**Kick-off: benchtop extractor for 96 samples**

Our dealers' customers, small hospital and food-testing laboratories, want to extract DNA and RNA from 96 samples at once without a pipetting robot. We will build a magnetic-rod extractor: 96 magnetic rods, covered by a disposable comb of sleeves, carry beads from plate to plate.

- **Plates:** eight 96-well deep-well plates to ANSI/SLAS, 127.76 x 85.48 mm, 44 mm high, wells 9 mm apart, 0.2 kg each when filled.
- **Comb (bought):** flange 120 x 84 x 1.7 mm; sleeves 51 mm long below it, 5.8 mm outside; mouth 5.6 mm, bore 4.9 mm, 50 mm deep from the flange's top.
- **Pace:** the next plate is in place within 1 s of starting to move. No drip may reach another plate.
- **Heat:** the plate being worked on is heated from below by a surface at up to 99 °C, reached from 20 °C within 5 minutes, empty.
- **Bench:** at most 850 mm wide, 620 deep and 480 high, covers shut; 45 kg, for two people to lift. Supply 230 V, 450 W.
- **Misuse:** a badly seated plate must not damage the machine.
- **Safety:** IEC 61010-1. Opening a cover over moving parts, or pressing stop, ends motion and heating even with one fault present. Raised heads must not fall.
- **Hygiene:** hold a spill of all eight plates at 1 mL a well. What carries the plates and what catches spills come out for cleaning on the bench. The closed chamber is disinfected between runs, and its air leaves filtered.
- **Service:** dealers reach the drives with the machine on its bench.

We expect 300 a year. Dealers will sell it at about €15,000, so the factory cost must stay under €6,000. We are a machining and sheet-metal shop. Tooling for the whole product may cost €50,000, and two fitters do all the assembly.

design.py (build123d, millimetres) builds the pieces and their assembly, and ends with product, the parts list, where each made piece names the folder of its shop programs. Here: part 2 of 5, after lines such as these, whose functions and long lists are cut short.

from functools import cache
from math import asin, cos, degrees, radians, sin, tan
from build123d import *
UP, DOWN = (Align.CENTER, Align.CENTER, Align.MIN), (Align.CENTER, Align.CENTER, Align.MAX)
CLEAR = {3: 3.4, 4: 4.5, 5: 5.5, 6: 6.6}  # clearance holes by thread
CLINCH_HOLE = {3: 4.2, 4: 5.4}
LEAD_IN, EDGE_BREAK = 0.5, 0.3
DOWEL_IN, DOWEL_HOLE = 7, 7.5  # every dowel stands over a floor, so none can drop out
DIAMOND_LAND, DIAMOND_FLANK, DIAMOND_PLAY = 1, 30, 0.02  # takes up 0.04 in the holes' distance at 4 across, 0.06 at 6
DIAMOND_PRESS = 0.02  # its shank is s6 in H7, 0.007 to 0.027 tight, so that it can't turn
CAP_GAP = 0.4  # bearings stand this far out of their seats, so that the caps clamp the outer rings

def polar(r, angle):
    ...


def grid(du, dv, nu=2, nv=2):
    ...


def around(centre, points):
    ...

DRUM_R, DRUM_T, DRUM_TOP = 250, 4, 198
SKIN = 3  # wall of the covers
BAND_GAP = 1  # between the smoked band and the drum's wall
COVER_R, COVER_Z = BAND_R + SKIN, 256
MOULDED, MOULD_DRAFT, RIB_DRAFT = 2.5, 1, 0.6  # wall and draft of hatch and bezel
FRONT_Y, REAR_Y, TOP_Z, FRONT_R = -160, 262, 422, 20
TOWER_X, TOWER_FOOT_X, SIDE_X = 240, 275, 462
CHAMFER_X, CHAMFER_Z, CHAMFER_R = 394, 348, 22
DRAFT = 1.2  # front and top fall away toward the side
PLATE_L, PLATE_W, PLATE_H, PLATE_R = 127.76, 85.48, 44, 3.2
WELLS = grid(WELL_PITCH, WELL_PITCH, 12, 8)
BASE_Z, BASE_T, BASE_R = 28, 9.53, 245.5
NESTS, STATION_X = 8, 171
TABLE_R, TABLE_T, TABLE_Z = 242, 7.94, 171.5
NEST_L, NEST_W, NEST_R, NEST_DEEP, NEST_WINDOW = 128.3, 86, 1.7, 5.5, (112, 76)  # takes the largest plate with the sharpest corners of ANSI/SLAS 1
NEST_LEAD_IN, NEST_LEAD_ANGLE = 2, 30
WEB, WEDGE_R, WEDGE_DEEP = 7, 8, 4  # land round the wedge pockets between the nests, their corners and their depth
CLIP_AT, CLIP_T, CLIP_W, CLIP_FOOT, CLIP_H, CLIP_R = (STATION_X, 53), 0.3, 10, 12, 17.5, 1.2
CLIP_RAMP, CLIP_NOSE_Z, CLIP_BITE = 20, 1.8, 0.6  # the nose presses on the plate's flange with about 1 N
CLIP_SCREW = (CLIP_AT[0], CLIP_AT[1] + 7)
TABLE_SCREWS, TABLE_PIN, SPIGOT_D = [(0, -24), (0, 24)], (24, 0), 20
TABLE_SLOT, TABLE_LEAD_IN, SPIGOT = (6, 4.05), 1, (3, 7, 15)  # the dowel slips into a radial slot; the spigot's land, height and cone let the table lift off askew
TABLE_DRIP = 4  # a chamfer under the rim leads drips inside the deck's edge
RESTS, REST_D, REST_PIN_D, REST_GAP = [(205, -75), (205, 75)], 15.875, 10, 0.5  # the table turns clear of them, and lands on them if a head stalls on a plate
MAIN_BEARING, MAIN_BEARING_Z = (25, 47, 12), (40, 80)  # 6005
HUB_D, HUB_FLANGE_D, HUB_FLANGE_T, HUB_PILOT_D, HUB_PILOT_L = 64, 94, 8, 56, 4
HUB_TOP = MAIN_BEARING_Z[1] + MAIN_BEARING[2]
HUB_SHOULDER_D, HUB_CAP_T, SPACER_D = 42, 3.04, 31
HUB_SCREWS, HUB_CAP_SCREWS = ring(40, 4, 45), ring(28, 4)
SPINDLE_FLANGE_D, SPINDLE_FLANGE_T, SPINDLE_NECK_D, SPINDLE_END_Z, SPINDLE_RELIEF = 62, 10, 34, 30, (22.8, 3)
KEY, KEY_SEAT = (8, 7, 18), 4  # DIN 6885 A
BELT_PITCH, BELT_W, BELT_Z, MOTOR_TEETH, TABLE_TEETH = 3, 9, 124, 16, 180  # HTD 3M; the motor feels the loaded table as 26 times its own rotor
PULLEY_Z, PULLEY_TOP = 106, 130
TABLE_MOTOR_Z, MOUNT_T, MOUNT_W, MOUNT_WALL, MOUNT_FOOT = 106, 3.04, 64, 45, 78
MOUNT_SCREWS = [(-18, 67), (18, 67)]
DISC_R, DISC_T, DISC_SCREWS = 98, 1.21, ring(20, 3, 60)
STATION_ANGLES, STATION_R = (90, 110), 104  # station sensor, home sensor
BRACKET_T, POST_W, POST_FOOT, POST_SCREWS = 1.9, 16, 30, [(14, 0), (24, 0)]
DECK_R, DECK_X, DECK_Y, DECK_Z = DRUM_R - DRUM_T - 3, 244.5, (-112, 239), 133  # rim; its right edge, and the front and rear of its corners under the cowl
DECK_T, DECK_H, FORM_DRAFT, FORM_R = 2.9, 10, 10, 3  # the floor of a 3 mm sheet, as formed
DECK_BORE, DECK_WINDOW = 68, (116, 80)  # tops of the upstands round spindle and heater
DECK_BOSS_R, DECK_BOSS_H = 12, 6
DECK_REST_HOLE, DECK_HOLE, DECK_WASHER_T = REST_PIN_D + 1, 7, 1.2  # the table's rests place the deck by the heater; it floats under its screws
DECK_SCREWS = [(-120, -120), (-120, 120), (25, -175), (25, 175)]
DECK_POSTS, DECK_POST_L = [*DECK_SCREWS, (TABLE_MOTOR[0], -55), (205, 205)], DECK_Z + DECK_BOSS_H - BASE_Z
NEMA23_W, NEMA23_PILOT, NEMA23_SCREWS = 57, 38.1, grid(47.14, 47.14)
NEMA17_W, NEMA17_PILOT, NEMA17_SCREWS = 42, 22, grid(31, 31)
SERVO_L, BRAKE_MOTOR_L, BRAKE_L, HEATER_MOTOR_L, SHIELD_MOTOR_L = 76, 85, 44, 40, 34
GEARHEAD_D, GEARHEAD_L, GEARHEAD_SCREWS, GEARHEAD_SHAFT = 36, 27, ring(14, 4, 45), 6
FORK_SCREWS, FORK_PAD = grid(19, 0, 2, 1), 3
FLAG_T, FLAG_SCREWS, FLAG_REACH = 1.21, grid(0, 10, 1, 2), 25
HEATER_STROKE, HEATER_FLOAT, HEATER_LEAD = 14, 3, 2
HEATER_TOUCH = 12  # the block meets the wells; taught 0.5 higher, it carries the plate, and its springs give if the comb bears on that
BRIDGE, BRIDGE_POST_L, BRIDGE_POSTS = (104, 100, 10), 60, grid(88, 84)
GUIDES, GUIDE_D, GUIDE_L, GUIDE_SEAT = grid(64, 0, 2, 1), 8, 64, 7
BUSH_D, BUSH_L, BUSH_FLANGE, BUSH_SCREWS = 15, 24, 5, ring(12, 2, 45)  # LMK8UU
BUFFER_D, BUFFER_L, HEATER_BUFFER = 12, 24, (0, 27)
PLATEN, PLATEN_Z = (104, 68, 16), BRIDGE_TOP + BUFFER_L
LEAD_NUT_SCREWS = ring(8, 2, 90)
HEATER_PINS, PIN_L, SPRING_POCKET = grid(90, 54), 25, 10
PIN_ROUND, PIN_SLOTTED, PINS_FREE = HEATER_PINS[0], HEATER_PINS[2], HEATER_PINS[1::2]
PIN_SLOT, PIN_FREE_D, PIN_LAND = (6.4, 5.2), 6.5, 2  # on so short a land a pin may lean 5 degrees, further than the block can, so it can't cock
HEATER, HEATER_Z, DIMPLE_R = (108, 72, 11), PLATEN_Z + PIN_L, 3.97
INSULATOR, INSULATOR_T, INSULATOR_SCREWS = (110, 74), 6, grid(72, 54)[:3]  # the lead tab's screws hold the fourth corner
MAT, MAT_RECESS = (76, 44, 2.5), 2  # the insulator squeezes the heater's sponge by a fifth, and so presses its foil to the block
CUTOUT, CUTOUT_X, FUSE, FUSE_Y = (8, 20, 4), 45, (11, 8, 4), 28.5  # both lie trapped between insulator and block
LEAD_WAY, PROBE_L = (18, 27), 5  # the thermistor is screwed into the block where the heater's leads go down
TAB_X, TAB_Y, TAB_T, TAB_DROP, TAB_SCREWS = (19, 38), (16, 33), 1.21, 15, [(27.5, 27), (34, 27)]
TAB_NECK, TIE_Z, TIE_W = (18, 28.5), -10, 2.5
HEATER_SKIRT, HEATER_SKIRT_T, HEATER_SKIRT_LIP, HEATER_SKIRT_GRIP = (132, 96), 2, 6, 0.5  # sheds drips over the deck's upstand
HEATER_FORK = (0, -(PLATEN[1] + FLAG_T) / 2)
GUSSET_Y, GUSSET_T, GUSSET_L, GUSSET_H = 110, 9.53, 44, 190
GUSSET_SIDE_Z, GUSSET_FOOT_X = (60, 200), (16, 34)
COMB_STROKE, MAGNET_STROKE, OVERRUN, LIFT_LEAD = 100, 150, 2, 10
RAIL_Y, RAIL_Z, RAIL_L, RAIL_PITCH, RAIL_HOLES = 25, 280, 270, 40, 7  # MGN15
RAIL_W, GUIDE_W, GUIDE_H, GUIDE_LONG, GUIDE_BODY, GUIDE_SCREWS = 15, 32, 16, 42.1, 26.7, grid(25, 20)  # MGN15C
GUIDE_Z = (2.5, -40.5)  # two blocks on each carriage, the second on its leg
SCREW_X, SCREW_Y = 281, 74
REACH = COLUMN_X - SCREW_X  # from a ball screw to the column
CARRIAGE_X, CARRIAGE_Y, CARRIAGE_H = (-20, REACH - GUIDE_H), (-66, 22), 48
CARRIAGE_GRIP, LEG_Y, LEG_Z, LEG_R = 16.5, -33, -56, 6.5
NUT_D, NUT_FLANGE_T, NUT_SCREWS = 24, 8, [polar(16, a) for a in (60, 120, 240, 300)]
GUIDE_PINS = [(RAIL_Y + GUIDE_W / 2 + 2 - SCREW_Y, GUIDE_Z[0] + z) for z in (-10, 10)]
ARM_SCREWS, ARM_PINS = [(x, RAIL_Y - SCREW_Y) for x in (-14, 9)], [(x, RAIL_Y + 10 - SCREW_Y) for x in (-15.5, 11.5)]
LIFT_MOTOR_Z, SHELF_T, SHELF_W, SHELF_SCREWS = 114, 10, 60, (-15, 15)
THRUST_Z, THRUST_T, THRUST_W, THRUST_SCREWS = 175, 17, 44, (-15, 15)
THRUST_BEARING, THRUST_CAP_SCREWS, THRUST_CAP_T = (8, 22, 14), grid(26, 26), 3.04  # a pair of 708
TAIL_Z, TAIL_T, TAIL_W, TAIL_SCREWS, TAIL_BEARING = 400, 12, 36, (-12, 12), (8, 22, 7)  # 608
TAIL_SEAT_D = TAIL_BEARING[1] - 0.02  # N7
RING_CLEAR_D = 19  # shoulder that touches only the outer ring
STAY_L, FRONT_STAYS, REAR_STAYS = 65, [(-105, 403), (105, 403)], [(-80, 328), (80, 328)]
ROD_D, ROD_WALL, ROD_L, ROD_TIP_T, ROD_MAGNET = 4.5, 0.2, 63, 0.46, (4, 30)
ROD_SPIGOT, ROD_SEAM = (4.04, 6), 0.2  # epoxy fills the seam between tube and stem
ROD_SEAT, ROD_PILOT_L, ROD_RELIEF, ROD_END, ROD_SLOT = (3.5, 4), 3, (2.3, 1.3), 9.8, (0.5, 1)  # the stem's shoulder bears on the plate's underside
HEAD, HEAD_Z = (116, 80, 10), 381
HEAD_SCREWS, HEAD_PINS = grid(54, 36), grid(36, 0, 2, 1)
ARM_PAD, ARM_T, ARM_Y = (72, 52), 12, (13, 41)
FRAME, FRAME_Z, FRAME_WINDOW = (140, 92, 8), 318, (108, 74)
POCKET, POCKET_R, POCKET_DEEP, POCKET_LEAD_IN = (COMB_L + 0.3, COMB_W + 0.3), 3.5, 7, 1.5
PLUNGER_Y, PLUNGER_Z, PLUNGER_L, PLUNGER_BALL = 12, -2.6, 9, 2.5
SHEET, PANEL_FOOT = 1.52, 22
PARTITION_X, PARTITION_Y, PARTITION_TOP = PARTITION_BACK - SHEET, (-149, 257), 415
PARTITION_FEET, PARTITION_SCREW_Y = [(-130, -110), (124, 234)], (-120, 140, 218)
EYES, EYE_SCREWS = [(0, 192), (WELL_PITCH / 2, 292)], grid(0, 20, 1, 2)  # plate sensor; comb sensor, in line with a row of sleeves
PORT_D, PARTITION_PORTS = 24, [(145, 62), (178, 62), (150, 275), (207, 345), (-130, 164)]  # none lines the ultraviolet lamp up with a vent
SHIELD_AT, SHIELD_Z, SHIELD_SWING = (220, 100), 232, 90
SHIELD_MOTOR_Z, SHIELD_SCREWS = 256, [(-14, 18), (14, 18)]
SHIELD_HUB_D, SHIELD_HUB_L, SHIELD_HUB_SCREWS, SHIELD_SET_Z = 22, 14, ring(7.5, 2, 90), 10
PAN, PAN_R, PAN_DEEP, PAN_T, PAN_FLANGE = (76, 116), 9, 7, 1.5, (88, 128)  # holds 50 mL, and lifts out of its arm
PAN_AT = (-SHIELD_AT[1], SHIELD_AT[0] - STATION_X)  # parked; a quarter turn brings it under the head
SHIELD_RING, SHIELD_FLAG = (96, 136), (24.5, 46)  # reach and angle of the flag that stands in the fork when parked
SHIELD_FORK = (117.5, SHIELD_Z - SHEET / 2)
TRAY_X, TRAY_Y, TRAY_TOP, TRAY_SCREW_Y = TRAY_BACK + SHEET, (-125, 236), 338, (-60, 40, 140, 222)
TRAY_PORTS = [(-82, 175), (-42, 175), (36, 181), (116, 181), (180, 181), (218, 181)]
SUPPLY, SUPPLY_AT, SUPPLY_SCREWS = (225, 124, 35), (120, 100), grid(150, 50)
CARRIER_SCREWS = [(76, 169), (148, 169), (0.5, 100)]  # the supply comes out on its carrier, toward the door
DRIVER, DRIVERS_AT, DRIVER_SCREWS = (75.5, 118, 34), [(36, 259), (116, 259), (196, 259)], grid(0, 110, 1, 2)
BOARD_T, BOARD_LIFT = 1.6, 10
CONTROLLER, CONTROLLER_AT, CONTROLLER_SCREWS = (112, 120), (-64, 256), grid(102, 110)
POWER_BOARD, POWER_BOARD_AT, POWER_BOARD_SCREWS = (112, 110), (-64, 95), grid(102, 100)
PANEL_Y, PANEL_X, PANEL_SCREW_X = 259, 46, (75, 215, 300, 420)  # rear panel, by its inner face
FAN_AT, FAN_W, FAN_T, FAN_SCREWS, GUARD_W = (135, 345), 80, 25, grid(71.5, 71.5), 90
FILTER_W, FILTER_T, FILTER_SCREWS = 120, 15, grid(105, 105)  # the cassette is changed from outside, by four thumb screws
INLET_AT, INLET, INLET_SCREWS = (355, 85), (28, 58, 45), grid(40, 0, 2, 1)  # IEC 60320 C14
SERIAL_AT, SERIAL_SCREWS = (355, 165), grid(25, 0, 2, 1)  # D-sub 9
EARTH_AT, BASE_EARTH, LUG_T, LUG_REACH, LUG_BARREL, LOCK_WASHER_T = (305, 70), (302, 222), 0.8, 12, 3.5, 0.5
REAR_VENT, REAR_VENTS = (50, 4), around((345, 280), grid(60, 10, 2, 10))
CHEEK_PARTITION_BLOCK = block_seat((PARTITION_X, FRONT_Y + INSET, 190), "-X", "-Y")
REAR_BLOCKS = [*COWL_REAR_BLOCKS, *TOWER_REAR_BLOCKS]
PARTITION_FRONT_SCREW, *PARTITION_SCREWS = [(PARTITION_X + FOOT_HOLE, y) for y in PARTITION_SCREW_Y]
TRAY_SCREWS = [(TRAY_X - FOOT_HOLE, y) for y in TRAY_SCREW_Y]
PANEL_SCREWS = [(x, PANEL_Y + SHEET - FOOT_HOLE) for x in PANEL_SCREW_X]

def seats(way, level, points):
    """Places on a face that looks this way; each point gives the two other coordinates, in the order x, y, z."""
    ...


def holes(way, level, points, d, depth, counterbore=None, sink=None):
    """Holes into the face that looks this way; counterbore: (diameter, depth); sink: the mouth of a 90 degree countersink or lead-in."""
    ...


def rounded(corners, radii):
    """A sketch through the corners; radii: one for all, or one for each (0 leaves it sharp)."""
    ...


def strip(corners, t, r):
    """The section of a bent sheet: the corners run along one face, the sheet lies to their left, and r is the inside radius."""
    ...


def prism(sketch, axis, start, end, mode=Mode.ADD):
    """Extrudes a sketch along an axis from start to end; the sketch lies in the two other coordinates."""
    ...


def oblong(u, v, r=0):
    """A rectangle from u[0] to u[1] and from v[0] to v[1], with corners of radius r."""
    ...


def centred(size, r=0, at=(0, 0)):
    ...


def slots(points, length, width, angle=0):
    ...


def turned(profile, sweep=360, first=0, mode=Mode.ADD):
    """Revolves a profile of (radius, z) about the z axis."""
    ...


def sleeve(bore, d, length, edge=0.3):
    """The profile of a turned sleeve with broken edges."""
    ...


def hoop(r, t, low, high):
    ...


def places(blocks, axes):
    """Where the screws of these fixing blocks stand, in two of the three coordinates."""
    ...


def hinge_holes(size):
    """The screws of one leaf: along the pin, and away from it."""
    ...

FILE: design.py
def make_gusset():
    with BuildPart() as gusset:
        prism(rounded([(0, 0), (GUSSET_L, 0), (GUSSET_L, 25), (20, GUSSET_H), (0, GUSSET_H)], [0, 0, 10, 4, 0]), "Y", -GUSSET_T / 2, GUSSET_T / 2)
        holes("-X", 0, [(0, z - BASE_Z) for z in GUSSET_SIDE_Z], 5, 15)
        holes("-Z", 0, [(x, 0) for x in GUSSET_FOOT_X], 5, 15)
    return gusset.part


# Turntable


def make_hub():
    bore, top, c = MAIN_BEARING[1] / 2, HUB_TOP - CAP_GAP - BASE_Z, LEAD_IN
    seat, room = MAIN_BEARING_Z[0] - BASE_Z, 24  # room: for the locknut's socket
    pilot, flange, body = HUB_PILOT_D / 2 - 0.02, HUB_FLANGE_D / 2, HUB_D / 2
    with BuildPart() as hub:
        turned([(room, c - HUB_PILOT_L), (room + c, -HUB_PILOT_L), (pilot - c, -HUB_PILOT_L), (pilot, c - HUB_PILOT_L), (pilot, 0), (flange - c, 0), (flange, c), (flange, HUB_FLANGE_T - c), (flange - c, HUB_FLANGE_T), (body, HUB_FLANGE_T),
                (body, top - c), (body - c, top), (bore + c, top), (bore, top - c), (bore, seat), (HUB_SHOULDER_D / 2, seat), (HUB_SHOULDER_D / 2, seat - 3), (room, seat - 3)])
        holes("+Z", HUB_FLANGE_T, HUB_SCREWS, 5, HUB_FLANGE_T)
        holes("+Z", top, HUB_CAP_SCREWS, 3, 10)
    return hub.part


def make_hub_cap():
    with BuildPart() as cap:
        Cylinder(HUB_D / 2 + 2, HUB_CAP_T, align=UP)
        holes("+Z", HUB_CAP_T, [(0, 0)], HUB_SHOULDER_D, HUB_CAP_T)
        holes("+Z", HUB_CAP_T, HUB_CAP_SCREWS, CLEAR[3], HUB_CAP_T)
    return cap.part


SPACER_L = MAIN_BEARING_Z[1] - MAIN_BEARING_Z[0] - MAIN_BEARING[2]
KEY_Z = (PULLEY_Z + PULLEY_TOP) / 2
TABLE_UNDER = TABLE_Z - TABLE_T


def make_spindle():
    z = lambda level: level - TABLE_UNDER
    journal, neck, flange, spigot, c = MAIN_BEARING[0] / 2, SPINDLE_NECK_D / 2, SPINDLE_FLANGE_D / 2, SPIGOT_D / 2 - 0.02, LEAD_IN
    end, relief, root = z(SPINDLE_END_Z), z(MAIN_BEARING_Z[0]) - 0.5, SPINDLE_RELIEF[0] / 2  # M25 x 1.5 for the locknut
    land, high, cone = SPIGOT
    with BuildPart() as spindle:
        turned([(0, end), (journal - 1, end), (journal, end + 1), (journal, relief), (root, relief), (root, relief + SPINDLE_RELIEF[1]), (journal, relief + SPINDLE_RELIEF[1]), (journal, z(PULLEY_TOP)), (neck, z(PULLEY_TOP)),
                (neck, -SPINDLE_FLANGE_T), (flange - c, -SPINDLE_FLANGE_T), (flange, c - SPINDLE_FLANGE_T), (flange, -c), (flange - c, 0), (spigot, 0),
                (spigot, land), (spigot - (high - land) * tan(radians(cone)), high), (0, high)])
        prism(slots([(0, z(KEY_Z))], KEY[2], KEY[0], 90), "X", journal - KEY_SEAT, journal, Mode.SUBTRACT)
        holes("+Z", 0, TABLE_SCREWS, 5, SPINDLE_FLANGE_T)
        holes("+Z", 0, [TABLE_PIN], 4, DOWEL_HOLE)
    return spindle.part


def make_inner_spacer():
    with BuildPart() as spacer:
        turned(sleeve(MAIN_BEARING[0] + 0.1, SPACER_D, SPACER_L))
    return spacer.part


def make_outer_spacer():
    with BuildPart() as spacer:
        turned(sleeve(HUB_SHOULDER_D, MAIN_BEARING[1] - 0.1, SPACER_L))
    return spacer.part


def make_pulley_spacer():
    with BuildPart() as spacer:
        turned(sleeve(MAIN_BEARING[0] + 0.1, SPACER_D, PULLEY_Z - HUB_TOP))
    return spacer.part


def make_station_disc():
    with BuildPart() as disc:
        Cylinder(DISC_R, DISC_T, align=DOWN)
        holes("+Z", 0, [(0, 0)], SPACER_D + 0.3, DISC_T)
        holes("+Z", 0, DISC_SCREWS, CLEAR[3], DISC_T)
        for angle in [*range(0, 360, 360 // NESTS), STATION_ANGLES[1]]:  # both sensors see light at home only
            prism(slots([polar(DISC_R, angle)], 18, 2, angle), "Z", -DISC_T, 0, Mode.SUBTRACT)
    return disc.part


def make_table_motor_mount():
    top = TABLE_MOTOR_Z + MOUNT_T - BASE_Z
    with BuildPart() as mount:
        prism(strip([(MOUNT_FOOT, MOUNT_T), (MOUNT_WALL, MOUNT_T), (MOUNT_WALL, top), (-MOUNT_W / 2, top)], MOUNT_T, MOUNT_T), "X", -MOUNT_W / 2, MOUNT_W / 2)
        holes("+Z", top, [(0, 0)], NEMA23_PILOT + 0.2, MOUNT_T)
        holes("+Z", top, NEMA23_SCREWS, CLEAR[4], MOUNT_T)
        prism(slots(MOUNT_SCREWS, CLEAR[5] + 6, CLEAR[5]), "Z", 0, MOUNT_T, Mode.SUBTRACT)  # the slots tension the belt
    return mount.part


DISC_Z = PULLEY_Z - DISC_T / 2
STATION_FORK_SCREWS = [(0, DISC_Z - BASE_Z + u) for u, _ in FORK_SCREWS]


def make_sensor_post():
    with BuildPart() as post:
        prism(strip([(0, DISC_Z - BASE_Z + 15), (0, 0), (POST_FOOT, 0)], BRACKET_T, BRACKET_T), "Y", -POST_W / 2, POST_W / 2)
        holes("+Z", BRACKET_T, POST_SCREWS, CLEAR[4], BRACKET_T)
        holes("-X", 0, STATION_FORK_SCREWS, CLINCH_HOLE[3], BRACKET_T)
    return post.part


NEST_AT = (STATION_X, (NEST_W - PLATE_W) / 2)  # the clip presses a plate to one side, where it stands on the centre line
NEST_TURNS = [Rot(0, 0, 360 * k / NESTS) for k in range(NESTS)]
NEST_Z = TABLE_Z - NEST_DEEP


def table_pockets():
    """One nest, its window, the wedge beside it, and the notch for its clip."""
    with BuildSketch() as wedge:
        Circle(TABLE_R - WEB)
        beside = oblong((0, TABLE_R), (NEST_W / 2 + WEB, TABLE_R))
        add(beside, mode=Mode.INTERSECT)
        add(NEST_TURNS[1] * mirror(beside, Plane.XZ, mode=Mode.PRIVATE), mode=Mode.INTERSECT)
        fillet(wedge.vertices(), WEDGE_R)
    notch = oblong((CLIP_AT[0] - CLIP_W / 2 - 2, CLIP_AT[0] + CLIP_W / 2 + 2), (NEST_WINDOW[1] / 2 + 1, CLIP_AT[1] + 1), 3.5)
    return centred((NEST_L, NEST_W), NEST_R, NEST_AT), centred(NEST_WINDOW, 7, (STATION_X, 0)), wedge.sketch, notch


def make_table():
    nest, window, wedge, notch = table_pockets()
    mouth = centred((NEST_L + 2 * NEST_LEAD_IN, NEST_W + 2 * NEST_LEAD_IN), NEST_R + NEST_LEAD_IN, NEST_AT)
    with BuildPart() as table:
        Cylinder(TABLE_R, TABLE_T, align=DOWN)
        chamfer(table.faces().sort_by(Axis.Z)[0].edges(), TABLE_DRIP)
        for turn in NEST_TURNS:
            prism(turn * nest, "Z", -NEST_DEEP, 0, Mode.SUBTRACT)  # ANSI/SLAS 1 footprint
            extrude(turn * mouth, -WEDGE_DEEP, taper=NEST_LEAD_ANGLE, mode=Mode.SUBTRACT)
            prism(turn * window, "Z", -TABLE_T, 0, Mode.SUBTRACT)
            prism(turn * wedge, "Z", -WEDGE_DEEP, 0, Mode.SUBTRACT)
            prism(turn * notch, "Z", -NEST_DEEP, 0, Mode.SUBTRACT)
        with Locations(*NEST_TURNS):
            holes("+Z", 0, [CLIP_SCREW], 3, TABLE_T)
        holes("-Z", -TABLE_T, [(0, 0)], SPIGOT_D, TABLE_T, sink=SPIGOT_D + 2 * TABLE_LEAD_IN)
        holes("+Z", 0, TABLE_SCREWS, CLEAR[5], TABLE_T)
        prism(slots([TABLE_PIN], *TABLE_SLOT), "Z", -TABLE_T, 0, Mode.SUBTRACT)
        chamfer(table.faces().sort_by(Axis.Z)[0].inner_wires().sort_by_distance((*TABLE_PIN, -TABLE_T))[0].edges(), LEAD_IN)
    return table.part


def make_table_rest():
    body, tip, top, c = REST_D / 2, REST_PIN_D / 2, TABLE_UNDER - REST_GAP - BASE_Z, LEAD_IN
    with BuildPart() as rest:  # the spill deck lies on its shoulder
        turned([(0, 0), (body - c, 0), (body, c), (body, DECK_POST_L - c), (body - c, DECK_POST_L), (tip, DECK_POST_L), (tip, top - 1), (tip - 1, top), (0, top)])
        holes("-Z", 0, [(0, 0)], 5, 15)
    return rest.part


CLIP_Z = TABLE_Z - WEDGE_DEEP


def make_nest_clip():
    """A hairpin: its ramp hangs from the top, so a plate that comes down pulls it along and can't jam it."""
    y, z = PLATE_W / 2 - CLIP_BITE + CLIP_T / 2 - CLIP_AT[1], NEST_Z + CLIP_NOSE_Z - CLIP_Z
    top = (y + (CLIP_H - z) * tan(radians(CLIP_RAMP)), CLIP_H)
    with BuildPart() as clip:
        prism(strip([(y + 1.2, z - 1.4), (y, z), top, (0, 0), (CLIP_FOOT, 0)], CLIP_T, CLIP_R), "X", -CLIP_W / 2, CLIP_W / 2)
        holes("+Z", CLIP_T, [(0, CLIP_SCREW[1] - CLIP_AT[1])], CLEAR[3], CLIP_T)
    return clip.part


def deck_plan(inset):
    with BuildSketch() as plan:
        Circle(DECK_R - inset)
        add(oblong((0, DECK_X - inset), (DECK_Y[0] + inset, DECK_Y[1] - inset), 12 - inset))
        add(oblong((-2 * DECK_R, DECK_X - inset), (-2 * DECK_R, 2 * DECK_R)), mode=Mode.INTERSECT)
        on_circle = lambda v: abs(Vector(v).length - DECK_R + inset) < 0.01 and 0 < v.X < DECK_X - inset - 1
        fillet(plan.vertices().filter_by(on_circle), 12 + inset)
    return plan.sketch


def deck_body(wall, over=0):
    """What the deck's wetted face holds (wall 0), or its underside (wall DECK_T); over runs it on above the rim."""
    floor, top, lean = DECK_T - wall, DECK_H + over, tan(radians(FORM_DRAFT))
    inset = floor / cos(radians(FORM_DRAFT))
    spread = inset + (DECK_H - floor) * lean
    boss = DECK_BOSS_R - wall * tan(radians(22.5))
    with BuildPart() as body:
        extrude(Pos(0, 0, top) * deck_plan(inset - over * lean), floor - top, taper=FORM_DRAFT)
        extrude(Pos(STATION_X, 0, floor) * centred((DECK_WINDOW[0] + 2 * spread, DECK_WINDOW[1] + 2 * spread), 8 + spread), top - floor, taper=FORM_DRAFT, mode=Mode.SUBTRACT)
        turned([(0, floor), (DECK_BORE / 2 + spread, floor), (DECK_BORE / 2 + inset - over * lean, top), (0, top)], mode=Mode.SUBTRACT)
        with Locations(*seats("+Z", floor, DECK_POSTS + RESTS)):
            Cone(boss + DECK_BOSS_H, boss, DECK_BOSS_H, align=UP, mode=Mode.SUBTRACT)
        fillet(body.edges().filter_by_position(Axis.Z, floor + DECK_BOSS_H - 0.001, floor + DECK_BOSS_H + 0.001).filter_by(GeomType.CIRCLE), FORM_R + floor)
        fillet(body.faces().sort_by(Axis.Z)[0].edges(), FORM_R + wall)
    return body.part


def make_spill_deck():
    with BuildPart() as deck:
        add(deck_body(DECK_T))
        add(deck_body(0, 1), mode=Mode.SUBTRACT)
        holes("+Z", DECK_BOSS_H + DECK_T, DECK_SCREWS, DECK_HOLE, DECK_T)
        holes("+Z", DECK_BOSS_H + DECK_T, RESTS, DECK_REST_HOLE, DECK_T)
    return deck.part


# Heater lift


def make_heater_bridge():
    t = BRIDGE[2]
    with BuildPart() as bridge:
        prism(centred(BRIDGE[:2], 6), "Z", 0, t)
        holes("+Z", t, [(0, 0)], NEMA17_PILOT + 0.2, t)
        holes("+Z", t, NEMA17_SCREWS, CLEAR[3], t)
        holes("+Z", t, GUIDES, BUSH_D, t, sink=BUSH_D + 2 * LEAD_IN)
        holes("+Z", t, [p for guide in GUIDES for p in around(guide, BUSH_SCREWS)] + around(HEATER_FORK, [(v, u) for u, v in FORK_SCREWS]), 3, t)
        holes("+Z", t, [HEATER_BUFFER], 6, t)
        holes("+Z", t, BRIDGE_POSTS, CLEAR[4], t)
        holes("+Z", t, HEATER_PINS, 10, t)  # the heater's pins go in through these
    return bridge.part


def lead_way(near, far, right):
    return oblong((LEAD_WAY[0] - 8, right), (near, far), 4)


PLATEN_FLAG_SCREWS = [(v, PLATEN[2] / 2) for _, v in FLAG_SCREWS]


def make_heater_platen():
    t = PLATEN[2]
    with BuildPart() as platen:
        prism(centred(PLATEN[:2], 5), "Z", 0, t)
        prism(lead_way(13, PLATEN[1], TAB_X[1] + 1), "Z", 0, t, Mode.SUBTRACT)
        holes("+Z", t, [(0, 0)], 10.3, t)
        holes("+Z", t, LEAD_NUT_SCREWS, CLEAR[3], t)
        holes("+Z", t, HEATER_PINS, PIN_FREE_D, t - PIN_LAND, counterbore=(8.5, SPRING_POCKET))
        holes("+Z", t, [PIN_ROUND], PIN_SLOT[1], t)
        prism(slots([PIN_SLOTTED], *PIN_SLOT), "Z", 0, t, Mode.SUBTRACT)
        holes("+Z", t, PINS_FREE, PIN_FREE_D, t)
        holes("+Z", t, GUIDES, CLEAR[4], t, counterbore=(7.5, 4.5))
        holes("-Z", 0, GUIDES, GUIDE_D, GUIDE_SEAT, sink=GUIDE_D + 2 * LEAD_IN)
        holes("-Y", -PLATEN[1] / 2, PLATEN_FLAG_SCREWS, 3, 9)
    return platen.part


def make_heater_insulator():
    edge = HEATER[1] / 2 - 2.5
    with BuildPart() as insulator:
        prism(centred(INSULATOR, 6), "Z", -INSULATOR_T, 0)
        prism(centred((MAT[0] + 3, MAT[1] + 3), 3.5), "Z", -MAT_RECESS, 0, Mode.SUBTRACT)
        prism(oblong((MAT[0] / 2 - 3, CUTOUT_X + 6), (-CUTOUT[1] / 2 - 2, MAT[1] / 2 - 1), 3.5), "Z", -CUTOUT[2], 0, Mode.SUBTRACT)  # the cut-out and its leads
        prism(oblong((-FUSE[0] / 2 - 2, LEAD_WAY[0]), (MAT[1] / 2 - 2, edge), 3.5), "Z", -FUSE[2], 0, Mode.SUBTRACT)  # the fuse and its leads
        prism(lead_way(16, edge, LEAD_WAY[0] + 4.5), "Z", -INSULATOR_T, 0, Mode.SUBTRACT)
        holes("-Z", -INSULATOR_T, [(0, 0)], 24, 2)  # clears the nut's screws
        holes("+Z", 0, HEATER_PINS, 5.6, INSULATOR_T)
        holes("+Z", 0, TAB_SCREWS, CLEAR[3], INSULATOR_T)
        holes("-Z", -INSULATOR_T, INSULATOR_SCREWS, CLEAR[3], INSULATOR_T, sink=6.8)
    return insulator.part


DIMPLE_DEEP = HEATER_Z + HEATER[2] + HEATER_TOUCH - (NEST_Z + 1)


def make_heater_block():
    t = HEATER[2]
    with BuildPart() as block:
        prism(centred(HEATER[:2], 5), "Z", 0, t)
        with Locations(*seats("+Z", t - DIMPLE_DEEP + DIMPLE_R, WELLS)):
            Sphere(DIMPLE_R, mode=Mode.SUBTRACT)
        holes("-Z", 0, HEATER_PINS, 4, 9.3)
        holes("-Z", 0, [*INSULATOR_SCREWS, LEAD_WAY], 3, 8.5)
        holes("-Z", 0, TAB_SCREWS, 3, 6.5)
    return block.part


def make_lead_tab():
    face, end = TAB_X
    with BuildPart() as tab:
        prism(strip([(end, 0), (face, 0), (face, -TAB_DROP)], TAB_T, TAB_T), "Y", *TAB_Y)
        for notch in ((TAB_Y[0] - 2, TAB_NECK[0]), (TAB_NECK[1], TAB_Y[1] + 2)):  # the tie lies in these
            prism(oblong(notch, (TIE_Z - TIE_W / 2 - 0.25, TIE_Z + TIE_W / 2 + 0.25), 0.5), "X", face, face + TAB_T, Mode.SUBTRACT)
        holes("+Z", 0, TAB_SCREWS, CLEAR[3], TAB_T)
    return tab.part


def skirt_hollow():
    t = HEATER_SKIRT_T
    with BuildPart() as hollow:
        extrude(Pos(0, 0, -HEATER_SKIRT_LIP) * centred((HEATER_SKIRT[0] - 2 * t, HEATER_SKIRT[1] - 2 * t), 15 - t), HEATER_SKIRT_LIP, taper=MOULD_DRAFT)
        fillet(hollow.faces().sort_by(Axis.Z)[-1].edges(), 1)
        prism(centred((HEATER[0] - 2 * HEATER_SKIRT_GRIP, HEATER[1] - 2 * HEATER_SKIRT_GRIP), 5 - HEATER_SKIRT_GRIP), "Z", 0, t)
    return hollow.part


def make_heater_skirt():
    """Stretched over the block, down to the insulator's ledge."""
    with BuildPart() as skirt:
        extrude(Pos(0, 0, -HEATER_SKIRT_LIP) * centred(HEATER_SKIRT, 15), HEATER_SKIRT_LIP + HEATER_SKIRT_T, taper=MOULD_DRAFT)
        fillet(skirt.faces().sort_by(Axis.Z)[-1].edges(), 1 + HEATER_SKIRT_T)
        add(skirt_hollow(), mode=Mode.SUBTRACT)
    return skirt.part


SPRING_D, SPRING_WIRE, SPRING_L = 8, 0.6, SPRING_POCKET + HEATER_FLOAT


def make_heater_spring():
    with BuildPart() as spring:
        turned(hoop(SPRING_D / 2 - SPRING_WIRE, SPRING_WIRE, 0, SPRING_L))
    return spring.part


def make_flag():
    with BuildPart() as flag:
        prism(rounded([(-5, -9), (5, -9), (12, -3), (FLAG_REACH, -3), (FLAG_REACH, 3), (12, 3), (5, 9), (-5, 9)], [2, 2, 2, 1, 1, 2, 2, 2]), "Z", 0, FLAG_T)
        holes("+Z", FLAG_T, FLAG_SCREWS, CLEAR[3], FLAG_T)
    return flag.part


# Lifts: each piece lies about its ball screw, and reaches the column at x = REACH


def shelf_outline(width, r):
    return rounded([(-width / 2, -width / 2), (REACH, -width / 2), (REACH, width / 2), (-width / 2, width / 2)], [r, 0, 0, r])


def make_motor_shelf():
    with BuildPart() as shelf:
        prism(shelf_outline(SHELF_W, 5), "Z", 0, SHELF_T)
        holes("+Z", SHELF_T, [(0, 0)], NEMA23_PILOT + 0.1, SHELF_T)
        holes("+Z", SHELF_T, NEMA23_SCREWS, CLEAR[4], SHELF_T)
        holes("+X", REACH, [(y, SHELF_T / 2) for y in SHELF_SCREWS], 5, 13)
    return shelf.part


def make_thrust_block():
    with BuildPart() as block:
        prism(shelf_outline(THRUST_W, 5), "Z", -THRUST_T, -CAP_GAP)
        holes("+Z", 0, [(0, 0)], RING_CLEAR_D, THRUST_T)
        holes("+Z", -CAP_GAP, [(0, 0)], THRUST_BEARING[1], THRUST_BEARING[2] - CAP_GAP, sink=THRUST_BEARING[1] + 2 * LEAD_IN)
        holes("+Z", -CAP_GAP, THRUST_CAP_SCREWS, 3, 9)
        holes("+X", REACH, [(y, -THRUST_T / 2) for y in THRUST_SCREWS], 5, 13)
    return block.part


def make_thrust_cap():
    with BuildPart() as cap:
        prism(centred((36, 36), 5), "Z", 0, THRUST_CAP_T)
        holes("+Z", THRUST_CAP_T, [(0, 0)], RING_CLEAR_D, THRUST_CAP_T)
        holes("+Z", THRUST_CAP_T, THRUST_CAP_SCREWS, CLEAR[3], THRUST_CAP_T)
    return cap.part


def make_tail_block():
    with BuildPart() as block:
        prism(shelf_outline(TAIL_W, 12), "Z", 0, TAIL_T)
        holes("-Z", 0, [(0, 0)], RING_CLEAR_D, TAIL_T)
        holes("-Z", 0, [(0, 0)], TAIL_SEAT_D, TAIL_BEARING[2], sink=TAIL_SEAT_D + 2 * LEAD_IN)
        holes("+X", REACH, [(y, TAIL_T / 2) for y in TAIL_SCREWS], 4, 12)
    return block.part


CARRIAGE_SCREWS = [p for z in GUIDE_Z for p in around((RAIL_Y - SCREW_Y, z), GUIDE_SCREWS)]

def make_carriage():
    top, (near, far), leg = CARRIAGE_H / 2, CARRIAGE_Y, CARRIAGE_X[1] - CARRIAGE_GRIP
    with BuildPart() as carriage:
        prism(rounded([(near, LEG_Z), (LEG_Y, LEG_Z), (LEG_Y, -top), (far, -top), (far, top), (near, top)], [2, 2, LEG_R, 2, 2, 2]), "X", *CARRIAGE_X)
        prism(oblong(CARRIAGE_Y, (LEG_Z, -top)), "X", CARRIAGE_X[0], leg, Mode.SUBTRACT)
        holes("-Z", -top, [(0, 0)], NUT_D, CARRIAGE_H, sink=NUT_D + 2 * LEAD_IN)
        holes("-Z", -top, NUT_SCREWS, 4, 12)
        holes("+Z", top, ARM_SCREWS, 5, 15)
        holes("+Z", top, ARM_PINS, 4, DOWEL_HOLE)
        holes("+X", CARRIAGE_X[1], GUIDE_PINS, 4, DOWEL_HOLE)
        holes("-X", CARRIAGE_X[0], CARRIAGE_SCREWS, CLEAR[3], CARRIAGE_X[1] - CARRIAGE_X[0], counterbore=(6, leg - CARRIAGE_X[0]))  # MGN15C blocks
        holes("+Y", CARRIAGE_Y[1], FLAG_SCREWS, 3, 7.5)
    return carriage.part


# Head: each piece lies about the station's centre

TONGUE_END = SCREW_X + CARRIAGE_X[1] - STATION_X


def on_tongue(points, side):
    return [(SCREW_X - STATION_X + x, side * (SCREW_Y + y)) for x, y in points]


def make_magnet_arm():
    x, y, (near, far) = ARM_PAD[0] / 2, ARM_PAD[1] / 2, ARM_Y
    with BuildPart() as arm:
        outline = [(-x, -y), (x, -y), (2 * x - 4, near), (TONGUE_END, near), (TONGUE_END, far), (x, far), (x - 30, y), (-x, y)]
        prism(rounded(outline, [6, 10, 10, 3, 3, 20, 20, 6]), "Z", 0, ARM_T)
        holes("+Z", ARM_T, HEAD_SCREWS, CLEAR[4], ARM_T, counterbore=(8, 4.5))
        holes("+Z", ARM_T, on_tongue(ARM_SCREWS, 1), CLEAR[5], ARM_T)
        holes("+Z", ARM_T, HEAD_PINS + on_tongue(ARM_PINS, 1), 4, ARM_T)
    return arm.part


def make_magnet_plate():
    t = HEAD[2]
    with BuildPart() as plate:
        prism(centred(HEAD[:2], 5), "Z", 0, t)
        holes("-Z", 0, WELLS, 3, t, counterbore=ROD_SEAT)  # ANSI/SLAS 4 well positions
        holes("-Z", 0, HEAD_SCREWS, 4, t)
        holes("+Z", t, HEAD_PINS, 4, DOWEL_HOLE)
    return plate.part


ROD_TIP_D, STEM_FOOT = ROD_D - 2 * ROD_WALL - 0.02, ROD_TIP_T + ROD_MAGNET[1] - ROD_L
STEM_SHOULDER = STEM_FOOT + ROD_SPIGOT[1]


def make_rod():
    with BuildPart() as rod:
        turned(hoop(ROD_D / 2 - ROD_WALL, ROD_WALL, -ROD_L, STEM_SHOULDER - ROD_SEAM))
    return rod.part


def make_rod_tip():
    with BuildPart() as tip:
        Cylinder(ROD_TIP_D / 2, ROD_TIP_T, align=UP)
    return tip.part


def make_rod_stem():
    spigot, body, pilot, neck, c = ROD_SPIGOT[0] / 2, ROD_D / 2, ROD_SEAT[0] / 2 - 0.015, ROD_RELIEF[0] / 2, 0.3
    thread = ROD_PILOT_L + ROD_RELIEF[1]
    with BuildPart() as stem:
        turned([(0, STEM_FOOT), (spigot - c, STEM_FOOT), (spigot, STEM_FOOT + c), (spigot, STEM_SHOULDER), (body, STEM_SHOULDER), (body, 0), (pilot, 0), (pilot, ROD_PILOT_L),
                (neck, ROD_PILOT_L), (neck, thread), (1.5, thread), (1.5, ROD_END - c), (1.5 - c, ROD_END), (0, ROD_END)])
        prism(centred((ROD_D, ROD_SLOT[0])), "Z", ROD_END - ROD_SLOT[1], ROD_END, Mode.SUBTRACT)  # a screwdriver draws it in from above
    return stem.part


def make_comb_frame():
    x, y, t = FRAME[0] / 2, FRAME[1] / 2, FRAME[2]
    near, far = -ARM_Y[0], -ARM_Y[1]
    with BuildPart() as frame:
        prism(rounded([(-x, -y), (x, -y), (x, far), (TONGUE_END, far), (TONGUE_END, near), (x, near), (x, y), (-x, y)], [4, 1, 3.5, 3, 3, 3.5, 4, 4]), "Z", -POCKET_DEEP, t)
        prism(centred(POCKET, POCKET_R), "Z", -POCKET_DEEP, 0, Mode.SUBTRACT)  # centres the comb's flange under the rods
        chamfer(frame.faces().sort_by(Axis.Z)[0].inner_wires()[0].edges(), POCKET_LEAD_IN)
        prism(centred(FRAME_WINDOW, 4), "Z", 0, t, Mode.SUBTRACT)
        for way, side in (("+X", 1), ("-X", -1)):
            holes(way, side * x, [(side * PLUNGER_Y, PLUNGER_Z)], 4, x - POCKET[0] / 2)
        holes("+Z", t, on_tongue(ARM_PINS, -1), 4, DOWEL_HOLE)
        holes("+Z", t, on_tongue(ARM_SCREWS, -1), CLEAR[5], t + POCKET_DEEP)
    return frame.part


# Drip shield


def make_shield_bracket():
    wall, half = PARTITION_X - SHIELD_AT[0], NEMA17_W / 2
    with BuildPart() as bracket:
        prism(strip([(-half, -BRACKET_T), (wall, -BRACKET_T), (wall, 26)], BRACKET_T, BRACKET_T), "Y", -half, half)
        holes("+Z", 0, [(0, 0)], NEMA17_PILOT + 0.2, BRACKET_T)
        holes("+Z", 0, GEARHEAD_SCREWS, CLEAR[3], BRACKET_T)
        holes("+X", wall, SHIELD_SCREWS, CLINCH_HOLE[3], BRACKET_T)
    return bracket.part


def make_shield_hub():
    with BuildPart() as hub:
        turned(sleeve(GEARHEAD_SHAFT, SHIELD_HUB_D, SHIELD_HUB_L))
        holes("-Z", 0, SHIELD_HUB_SCREWS, 3, 8)
        holes("-X", -SHIELD_HUB_D / 2, [(0, SHIELD_SET_Z)], 3, SHIELD_HUB_D / 2)
    return hub.part


def make_shield_arm():
    """A ring for the pan, and two flags: the fork sees the wide one when the pan is parked, the narrow one when it is under the head."""
    hub, neck, (reach, angle) = SHIELD_HUB_D / 2, PAN_AT[0] + SHIELD_RING[0] / 2, SHIELD_FLAG
    room = 2 * PAN_T + 2
    with BuildPart() as arm:
        prism(centred(SHIELD_RING, 12, PAN_AT), "Z", -SHEET, 0)
        prism(rounded([(PAN_AT[0], -hub), (hub, -hub), (hub, hub), (-hub, hub), (neck, 4 * hub), (PAN_AT[0], 4 * hub)], [0, 6, 6, 10, 0, 0]), "Z", -SHEET, 0)
        prism(centred((PAN[0] + room, PAN[1] + room), PAN_R + room / 2, PAN_AT), "Z", -SHEET, 0, Mode.SUBTRACT)
        for turn, width in ((angle, 5), (angle - SHIELD_SWING, 3)):
            prism(slots([polar(reach / 2, turn)], reach, width, turn), "Z", -SHEET, 0)
        holes("+Z", 0, SHIELD_HUB_SCREWS, CLEAR[3], SHEET)
    return arm.part


def pan_body(wall, lid):
    """What the pan's wetted face holds (wall 0), or its underside (wall PAN_T), under a slab of this outline."""
    top, grow = PAN_T - wall, wall * tan(radians(45 - FORM_DRAFT / 2))
    with BuildPart() as body:
        extrude(Pos(0, 0, top) * centred((PAN[0] + 2 * grow, PAN[1] + 2 * grow), PAN_R + grow), -PAN_DEEP, taper=FORM_DRAFT)
        fillet(body.faces().sort_by(Axis.Z)[0].edges(), 2 + wall)
        prism(lid, "Z", top, top + PAN_T)
        fillet(body.faces().filter_by(Plane.XY).sort_by(Axis.Z)[1].inner_wires()[0].edges(), PAN_T + top)
    return body.part


def make_drip_pan():
    with BuildPart() as pan:
        add(pan_body(PAN_T, centred(PAN_FLANGE, 0.5)))
        add(pan_body(0, centred(SHIELD_RING)), mode=Mode.SUBTRACT)
    return pan.part


# Sheet metal and boards; heights count from the base plate, those of the supply's carrier from the floor


def up(points):
    return around((0, -BASE_Z), points)


EYE_HOLES = [p for eye in EYES for p in around(eye, EYE_SCREWS)]
SHIELD_HOLES = around((SHIELD_AT[1], SHIELD_MOTOR_Z), SHIELD_SCREWS)
SHIELD_FORK_SCREWS = around(SHIELD_FORK, [(v, u) for u, v in FORK_SCREWS])


def make_partition():
    (front, rear), top, play = PARTITION_Y, PARTITION_TOP - BASE_Z, 1.5
    foot = strip([(0, 8), (0, 0), (PANEL_FOOT, 0)], SHEET, SHEET)
    with BuildPart() as partition:
        prism(rounded([(front, 8), (rear, 8), (rear, top), (front, top)], [0, 2, 2, 15]), "X", 0, SHEET)
        for start, end in PARTITION_FEET:
            prism(foot, "Y", start, end)
        prism(oblong((PARTITION_FEET[0][1] + 3, PARTITION_FEET[1][0] - 3), (4, 12), 2), "X", 0, SHEET)
        inner, outer = ARM_Y[0] - play, ARM_Y[1] + play
        prism(oblong((-outer, -inner), (FRAME_Z - POCKET_DEEP - COMB_STROKE - 4 - BASE_Z, FRAME_Z + FRAME[2] + 6 - BASE_Z), 2), "X", 0, SHEET, Mode.SUBTRACT)
        prism(oblong((inner, outer), (HEAD_Z + HEAD[2] - MAGNET_STROKE - 4 - BASE_Z, 2 * top), 2), "X", 0, SHEET, Mode.SUBTRACT)
        holes("-X", 0, up(FRONT_STAYS + places([CHEEK_PARTITION_BLOCK], "YZ")), CLEAR[4], SHEET)
        holes("-X", 0, up(EYE_HOLES + SHIELD_HOLES), CLEAR[3], SHEET)
        holes("-X", 0, up(EYES), 8, SHEET)
        holes("-X", 0, up(SHIELD_FORK_SCREWS), CLINCH_HOLE[3], SHEET)
        holes("-X", 0, up(PARTITION_PORTS), PORT_D, SHEET)
        holes("+Z", SHEET, around((-PARTITION_X, 0), PARTITION_SCREWS), CLEAR[4], SHEET)
        holes("+Z", SHEET, around((-PARTITION_X, 0), [PARTITION_FRONT_SCREW]), CLINCH_HOLE[4], SHEET)
    return partition.part


DRIVER_HOLES = [p for at in DRIVERS_AT for p in around(at, DRIVER_SCREWS)]
SUPPLY_HOLES = around(SUPPLY_AT, SUPPLY_SCREWS)
BOARD_HOLES = around(CONTROLLER_AT, CONTROLLER_SCREWS) + around(POWER_BOARD_AT, POWER_BOARD_SCREWS)


def make_electrics_tray():
    with BuildPart() as tray:
        prism(strip([(-PANEL_FOOT, 0), (0, 0), (0, TRAY_TOP - BASE_Z)], SHEET, SHEET), "Y", *TRAY_Y)
        holes("+X", 0, up(REAR_STAYS), CLEAR[4], SHEET)
        holes("+X", 0, up(SUPPLY_HOLES), 10, SHEET)  # clear the heads of the supply's screws
        holes("+X", 0, up(DRIVER_HOLES + CARRIER_SCREWS), CLINCH_HOLE[4], SHEET)
        holes("+X", 0, up(BOARD_HOLES), CLINCH_HOLE[3], SHEET)
        holes("+X", 0, up(TRAY_PORTS), PORT_D, SHEET)
        holes("+Z", SHEET, around((-TRAY_X, 0), TRAY_SCREWS), CLEAR[4], SHEET)
    return tray.part


def make_supply_carrier():
    with BuildPart() as carrier:
        prism(centred(SUPPLY[:2], 5, SUPPLY_AT), "X", 0, SHEET)
        for y, z in CARRIER_SCREWS:  # ears
            prism(oblong((y - 7, max(y + 7, SUPPLY_AT[0] - 100)), (min(z - 7, SUPPLY_AT[1] + 50), z + 7), 5), "X", 0, SHEET)
        holes("-X", 0, SUPPLY_HOLES + CARRIER_SCREWS, CLEAR[4], SHEET)
    return carrier.part


def grille(at, width, pitch, count):
    """Slots over the fan's blades."""
    for _, v in grid(0, pitch, 1, count):
        prism(slots([(at[0], at[1] + v)], 2 * (37**2 - v**2) ** 0.5, width), "Y", 0, SHEET, Mode.SUBTRACT)


def make_fan_guard():
    with BuildPart() as guard:
        prism(centred((GUARD_W, GUARD_W), 6), "Y", 0, SHEET)
        grille((0, 0), 4, 6, 12)
        holes("+Y", SHEET, FAN_SCREWS, CLINCH_HOLE[4], SHEET)
    return guard.part


def make_rear_panel():
    gap = SKIN + 1.5
    right, top, shoulder = SIDE_X - gap, TOP_Z - gap - BASE_Z, CHAMFER_Z - BASE_Z - 2
    fall = (CHAMFER_X - TOWER_X) * tan(radians(DRAFT))
    left, wing = PANEL_X + 6, (8, COVER_Z - BASE_Z - 4)
    with BuildPart() as panel:
        outline = [(left, 8), (right, 8), (right, shoulder), (CHAMFER_X - 2, top - fall), (TOWER_X, top), (PANEL_X, top), (PANEL_X, wing[1] + 3), (left, wing[1] + 3)]
        prism(rounded(outline, [0, 2, CHAMFER_R, CHAMFER_R, 0, 2, 1, 1]), "Y", 0, SHEET)
        prism(strip([(SHEET - PANEL_FOOT, 0), (SHEET, 0), (SHEET, 8)], SHEET, SHEET), "X", left + 12, right - 6)
        prism(strip([(left, SHEET), (PANEL_X, SHEET), (PANEL_X, -14)], SHEET, SHEET), "Z", *wing)  # closes the gap to the drum
        holes("+Y", SHEET, up(places(REAR_BLOCKS, "XZ") + around(FAN_AT, FAN_SCREWS)), CLEAR[4], SHEET)
        holes("+Y", SHEET, up(around(INLET_AT, INLET_SCREWS)), CLINCH_HOLE[3], SHEET)
        holes("+Y", SHEET, up(around(SERIAL_AT, SERIAL_SCREWS)), CLEAR[3], SHEET)
        holes("+Y", SHEET, up([EARTH_AT]), 4, SHEET)
        prism(centred((INLET[0] + 0.4, INLET[1] + 0.4), 1, up([INLET_AT])[0]), "Y", 0, SHEET, Mode.SUBTRACT)
        prism(centred((18, 11), 2, up([SERIAL_AT])[0]), "Y", 0, SHEET, Mode.SUBTRACT)
        prism(slots(up(REAR_VENTS), *REAR_VENT), "Y", 0, SHEET, Mode.SUBTRACT)
        grille(up([FAN_AT])[0], 5, 8, 9)
        holes("+Y", SHEET, up(around(FAN_AT, FILTER_SCREWS)), CLINCH_HOLE[4], SHEET)
        holes("+Z", SHEET, around((0, -PANEL_Y), PANEL_SCREWS), CLINCH_HOLE[4], SHEET)
    return panel.part


def bare_board(size, screws):
    with BuildPart() as board:
        prism(centred(size), "Z", 0, BOARD_T)
        holes("+Z", BOARD_T, screws, 3.2, BOARD_T)
    return board.part


def make_controller_board():
    return bare_board(CONTROLLER, CONTROLLER_SCREWS)


def make_power_board():
    return bare_board(POWER_BOARD, POWER_BOARD_SCREWS)


# Standard parts


def hexagon(across):
    with BuildSketch() as sketch:
        RegularPolygon(across / 2, 6, major_radius=False)
    return sketch.sketch


def shank(d, length):
    tip = min(0.12 * d, 0.6)
    return [(0, -length), (d / 2 - tip, -length), (d / 2, tip - length)]


@cache
def cap_screw(d, length):
    head, key = {3: (5.5, 2.5), 4: (7, 3), 5: (8.5, 4), 6: (10, 5)}[d]
    with BuildPart() as screw:
        turned([*shank(d, length), (d / 2, 0), (head / 2, 0), (head / 2, 0.9 * d), (0.45 * head, d), (0, d)])
        prism(hexagon(key), "Z", 0.45 * d, d, Mode.SUBTRACT)
    return screw.part


@cache
def button_screw(d, length):
    r, high, key = 0.95 * d, 0.55 * d, {3: 2, 4: 2.5, 5: 3}[d]
    with BuildPart() as screw:
        turned([*shank(d, length), (d / 2, 0), (r, 0), (r, 0.15 * high), (0.8 * r, 0.65 * high), (0.48 * r, high), (0, high)])
        prism(hexagon(key), "Z", 0.4 * high, high, Mode.SUBTRACT)
    return screw.part


@cache
def flat_screw(d, length):
    with BuildPart() as screw:
        turned([*shank(d, length), (d / 2, -0.62 * d), (1.12 * d, 0), (0, 0)])
        prism(hexagon({3: 2, 4: 2.5}[d]), "Z", -0.44 * d, 0, Mode.SUBTRACT)
    return screw.part


@cache
def set_screw(d, length):
    with BuildPart() as screw:
        turned([*shank(d, length), (d / 2, 0), (0, 0)])
        prism(hexagon(d / 2), "Z", -2, 0, Mode.SUBTRACT)
    return screw.part


def shoulder_screw():
    with BuildPart() as screw:  # ISO 7379
        turned([*shank(4, PIN_L + 7), (2, -PIN_L), (2.5, -PIN_L), (2.5, 0), (4.5, 0), (4.5, 4), (0, 4)])
        prism(hexagon(2.5), "Z", 1.5, 4, Mode.SUBTRACT)
    return screw.part


def thumb_screw(d, length):
    with BuildPart() as screw:  # DIN 464
        turned([*shank(d, length), (d / 2, 0), (d, 0), (d, 1.5 * d), (2 * d, 1.5 * d), (2 * d, 2.2 * d), (1.9 * d, 2.3 * d), (0, 2.3 * d)])
    return screw.part


NUT_H = {3: 2.4, 4: 3.2}


@cache
def nut(d, nylon=False):
    across, high = {3: 5.5, 4: 7}[d], NUT_H[d]
    with BuildPart() as part:
        prism(hexagon(across), "Z", 0, high)
        if nylon:
            turned([(d / 2, high), (across / 2 - 0.2, high), (across / 2 - 0.6, d + 1), (d / 2, d + 1)])
        holes("+Z", high, [(0, 0)], d, high)
    return part.part


@cache
def tube(bore, d, low, high):
    """Washers, inserts, standoffs and bearing rings."""
    with BuildPart() as part:
        turned(hoop(bore / 2, (d - bore) / 2, low, high))
    return part.part


@cache
def pin(d, length, edge):
    """Dowels, magnets and studs."""
    with BuildPart() as part:
        turned([(0, 0), (d / 2 - edge, 0), (d / 2, edge), (d / 2, length - edge), (d / 2 - edge, length), (0, length)])
    return part.part


@cache
def diamond_pin(d, length, edge):
    """A round shank that is pressed in, and a head that bears only on its two lands, toward +y and -y."""
    r, foot = (d - DIAMOND_PLAY) / 2, (d + DIAMOND_PRESS) / 2
    apex = (r**2 - DIAMOND_LAND**2 / 4) ** 0.5 + DIAMOND_LAND / 2 / tan(radians(DIAMOND_FLANK))
    waist = apex * tan(radians(DIAMOND_FLANK))
    with BuildPart() as part:
        turned([(0, DOWEL_IN), (r, DOWEL_IN), (r, length - edge), (r - edge, length), (0, length)])
        prism(rounded([(waist, 0), (0, apex), (-waist, 0), (0, -apex)], 0), "Z", DOWEL_IN, length, Mode.INTERSECT)
        turned([(0, 0), (foot - edge, 0), (foot, edge), (foot, DOWEL_IN), (0, DOWEL_IN)])
    return part.part


@cache
def clinch_nut(d):
    body, high = {3: (6.3, 1.5), 4: (7.9, 2)}[d]
    with BuildPart() as part:
        turned([(d / 2, -0.9), (CLINCH_HOLE[d] / 2, -0.9), (CLINCH_HOLE[d] / 2, 0), (body / 2, 0), (body / 2, high), (d / 2, high)])
    return part.part


@cache
def hex_post(d, length, across=7):
    with BuildPart() as post:
        prism(hexagon(across), "Z", 0, length)
        turned([*shank(d, 8), (d / 2, 0), (0, 0)])
        holes("+Z", length, [(0, 0)], d, 14)
    return post.part


def headed_insert():
    with BuildPart() as insert:
        turned([(1.5, -DRUM_T), (2, -DRUM_T), (2, 0), (3.5, 0), (3.5, BAND_GAP), (1.5, BAND_GAP)])
    return insert.part


def foot():
    high = BASE_Z - BASE_T
    with BuildPart() as part:
        turned([(0, -high), (16, -high), (18, 2 - high), (18, -6), (12, -5), (12, 0), (4, 0), (4, 9), (0, 9)])
    return part.part


def buffer():
    with BuildPart() as part:
        turned([*shank(6, 8), (3, 0), (BUFFER_D / 2, 0), (BUFFER_D / 2, BUFFER_L), (0, BUFFER_L)])
    return part.part


def cable_bush():
    bore, r = PORT_D / 2 - 1.5, PORT_D / 2
    with BuildPart() as bush:
        turned([(bore, 1.5), (r + 2, 1.5), (r + 2, 0), (r - 0.05, 0), (r - 0.05, -SHEET - 0.1), (r + 0.4, -SHEET - 0.1), (r - 0.6, -6), (bore, -6)])
    return bush.part


def hinge_leaf(size, fixed):
    """The pin lies along x and the leaf runs to +y, with its back one thickness under the pin."""
    width, leaf, t, screw = size
    third = width / 6
    with BuildPart() as part:
        prism(rounded([(-width / 2, 0), (width / 2, 0), (width / 2, leaf), (-width / 2, leaf)], [0, 0, 3, 3]), "Z", -t, 0)
        Cylinder(t, width, rotation=(0, 90, 0))
        for start, end in [(-third - 0.1, third + 0.1)] if fixed else [(-width, -third), (third, width)]:
            prism(centred((2 * t + 0.6, 2 * t + 0.6)), "X", start, end, Mode.SUBTRACT)
        Cylinder(t / 2 + (0 if fixed else 0.03), width, rotation=(0, 90, 0), mode=Mode.ADD if fixed else Mode.SUBTRACT)
        holes("+Z", 0, hinge_holes(size), CLEAR[screw], t, sink=2.24 * screw)
    return part.part


def block(size, r=1):
    with BuildPart() as part:
        prism(centred(size[:2], r), "Z", 0, size[2])
    return part.part


# Bought drives and guides


def stepper(width, length, pilot, screws, thread, shaft, cap=0):
    """The case of a stepper: face at z = 0, plug toward -y; cap: the length of encoder and brake."""
    with BuildPart() as case:
        with BuildSketch() as face:
            Rectangle(width, width)
            chamfer(face.vertices(), width / 14)
        extrude(amount=cap - length)
        if cap:
            prism(centred((width - 4, width - 4), 10), "Z", -length, cap - length)
        prism(centred((16, 8), 1, (0, -width / 2 - 1)), "Z", cap - length + 2, cap - length + 14)
        Cylinder(pilot / 2, 1.6, align=UP)
        holes("+Z", 1.6, [(0, 0)], shaft + 0.1, length - cap - 4)
        holes("+Z", 1.6, [(0, 0)], shaft + 6, 1.6)
        holes("+Z", 0, screws, thread, 8)
    return case.part


def geared_stepper():
    with BuildPart() as case:
        add(Pos(0, 0, -GEARHEAD_L) * stepper(NEMA17_W, SHIELD_MOTOR_L, NEMA17_PILOT, NEMA17_SCREWS, 3, 5))
        Cylinder(GEARHEAD_D / 2, GEARHEAD_L, align=DOWN)
        Cylinder(NEMA17_PILOT / 2, 1.6, align=UP)
        holes("+Z", 1.6, [(0, 0)], GEARHEAD_SHAFT + 0.1, 24)
        holes("+Z", 0, GEARHEAD_SCREWS, 3, 8)
    return case.part


def motor_shaft(d, out, inside):
    with BuildPart() as shaft:
        turned([(0, -inside), (d / 2, -inside), (d / 2, out - 0.5), (d / 2 - 0.5, out), (0, out)])
        prism(oblong((-d, 0.5 - d / 2), (-d, d)), "Z", 4, out, Mode.SUBTRACT)
    return shaft.part


def pulley_r(teeth):
    return teeth * BELT_PITCH / radians(360) - 0.38


def toothed(teeth, low, high):
    with BuildSketch() as wheel:
        Circle(pulley_r(teeth))
        with PolarLocations(pulley_r(teeth) - 0.3, teeth):
            Circle(0.95, mode=Mode.SUBTRACT)
    prism(wheel.sketch, "Z", low, high)
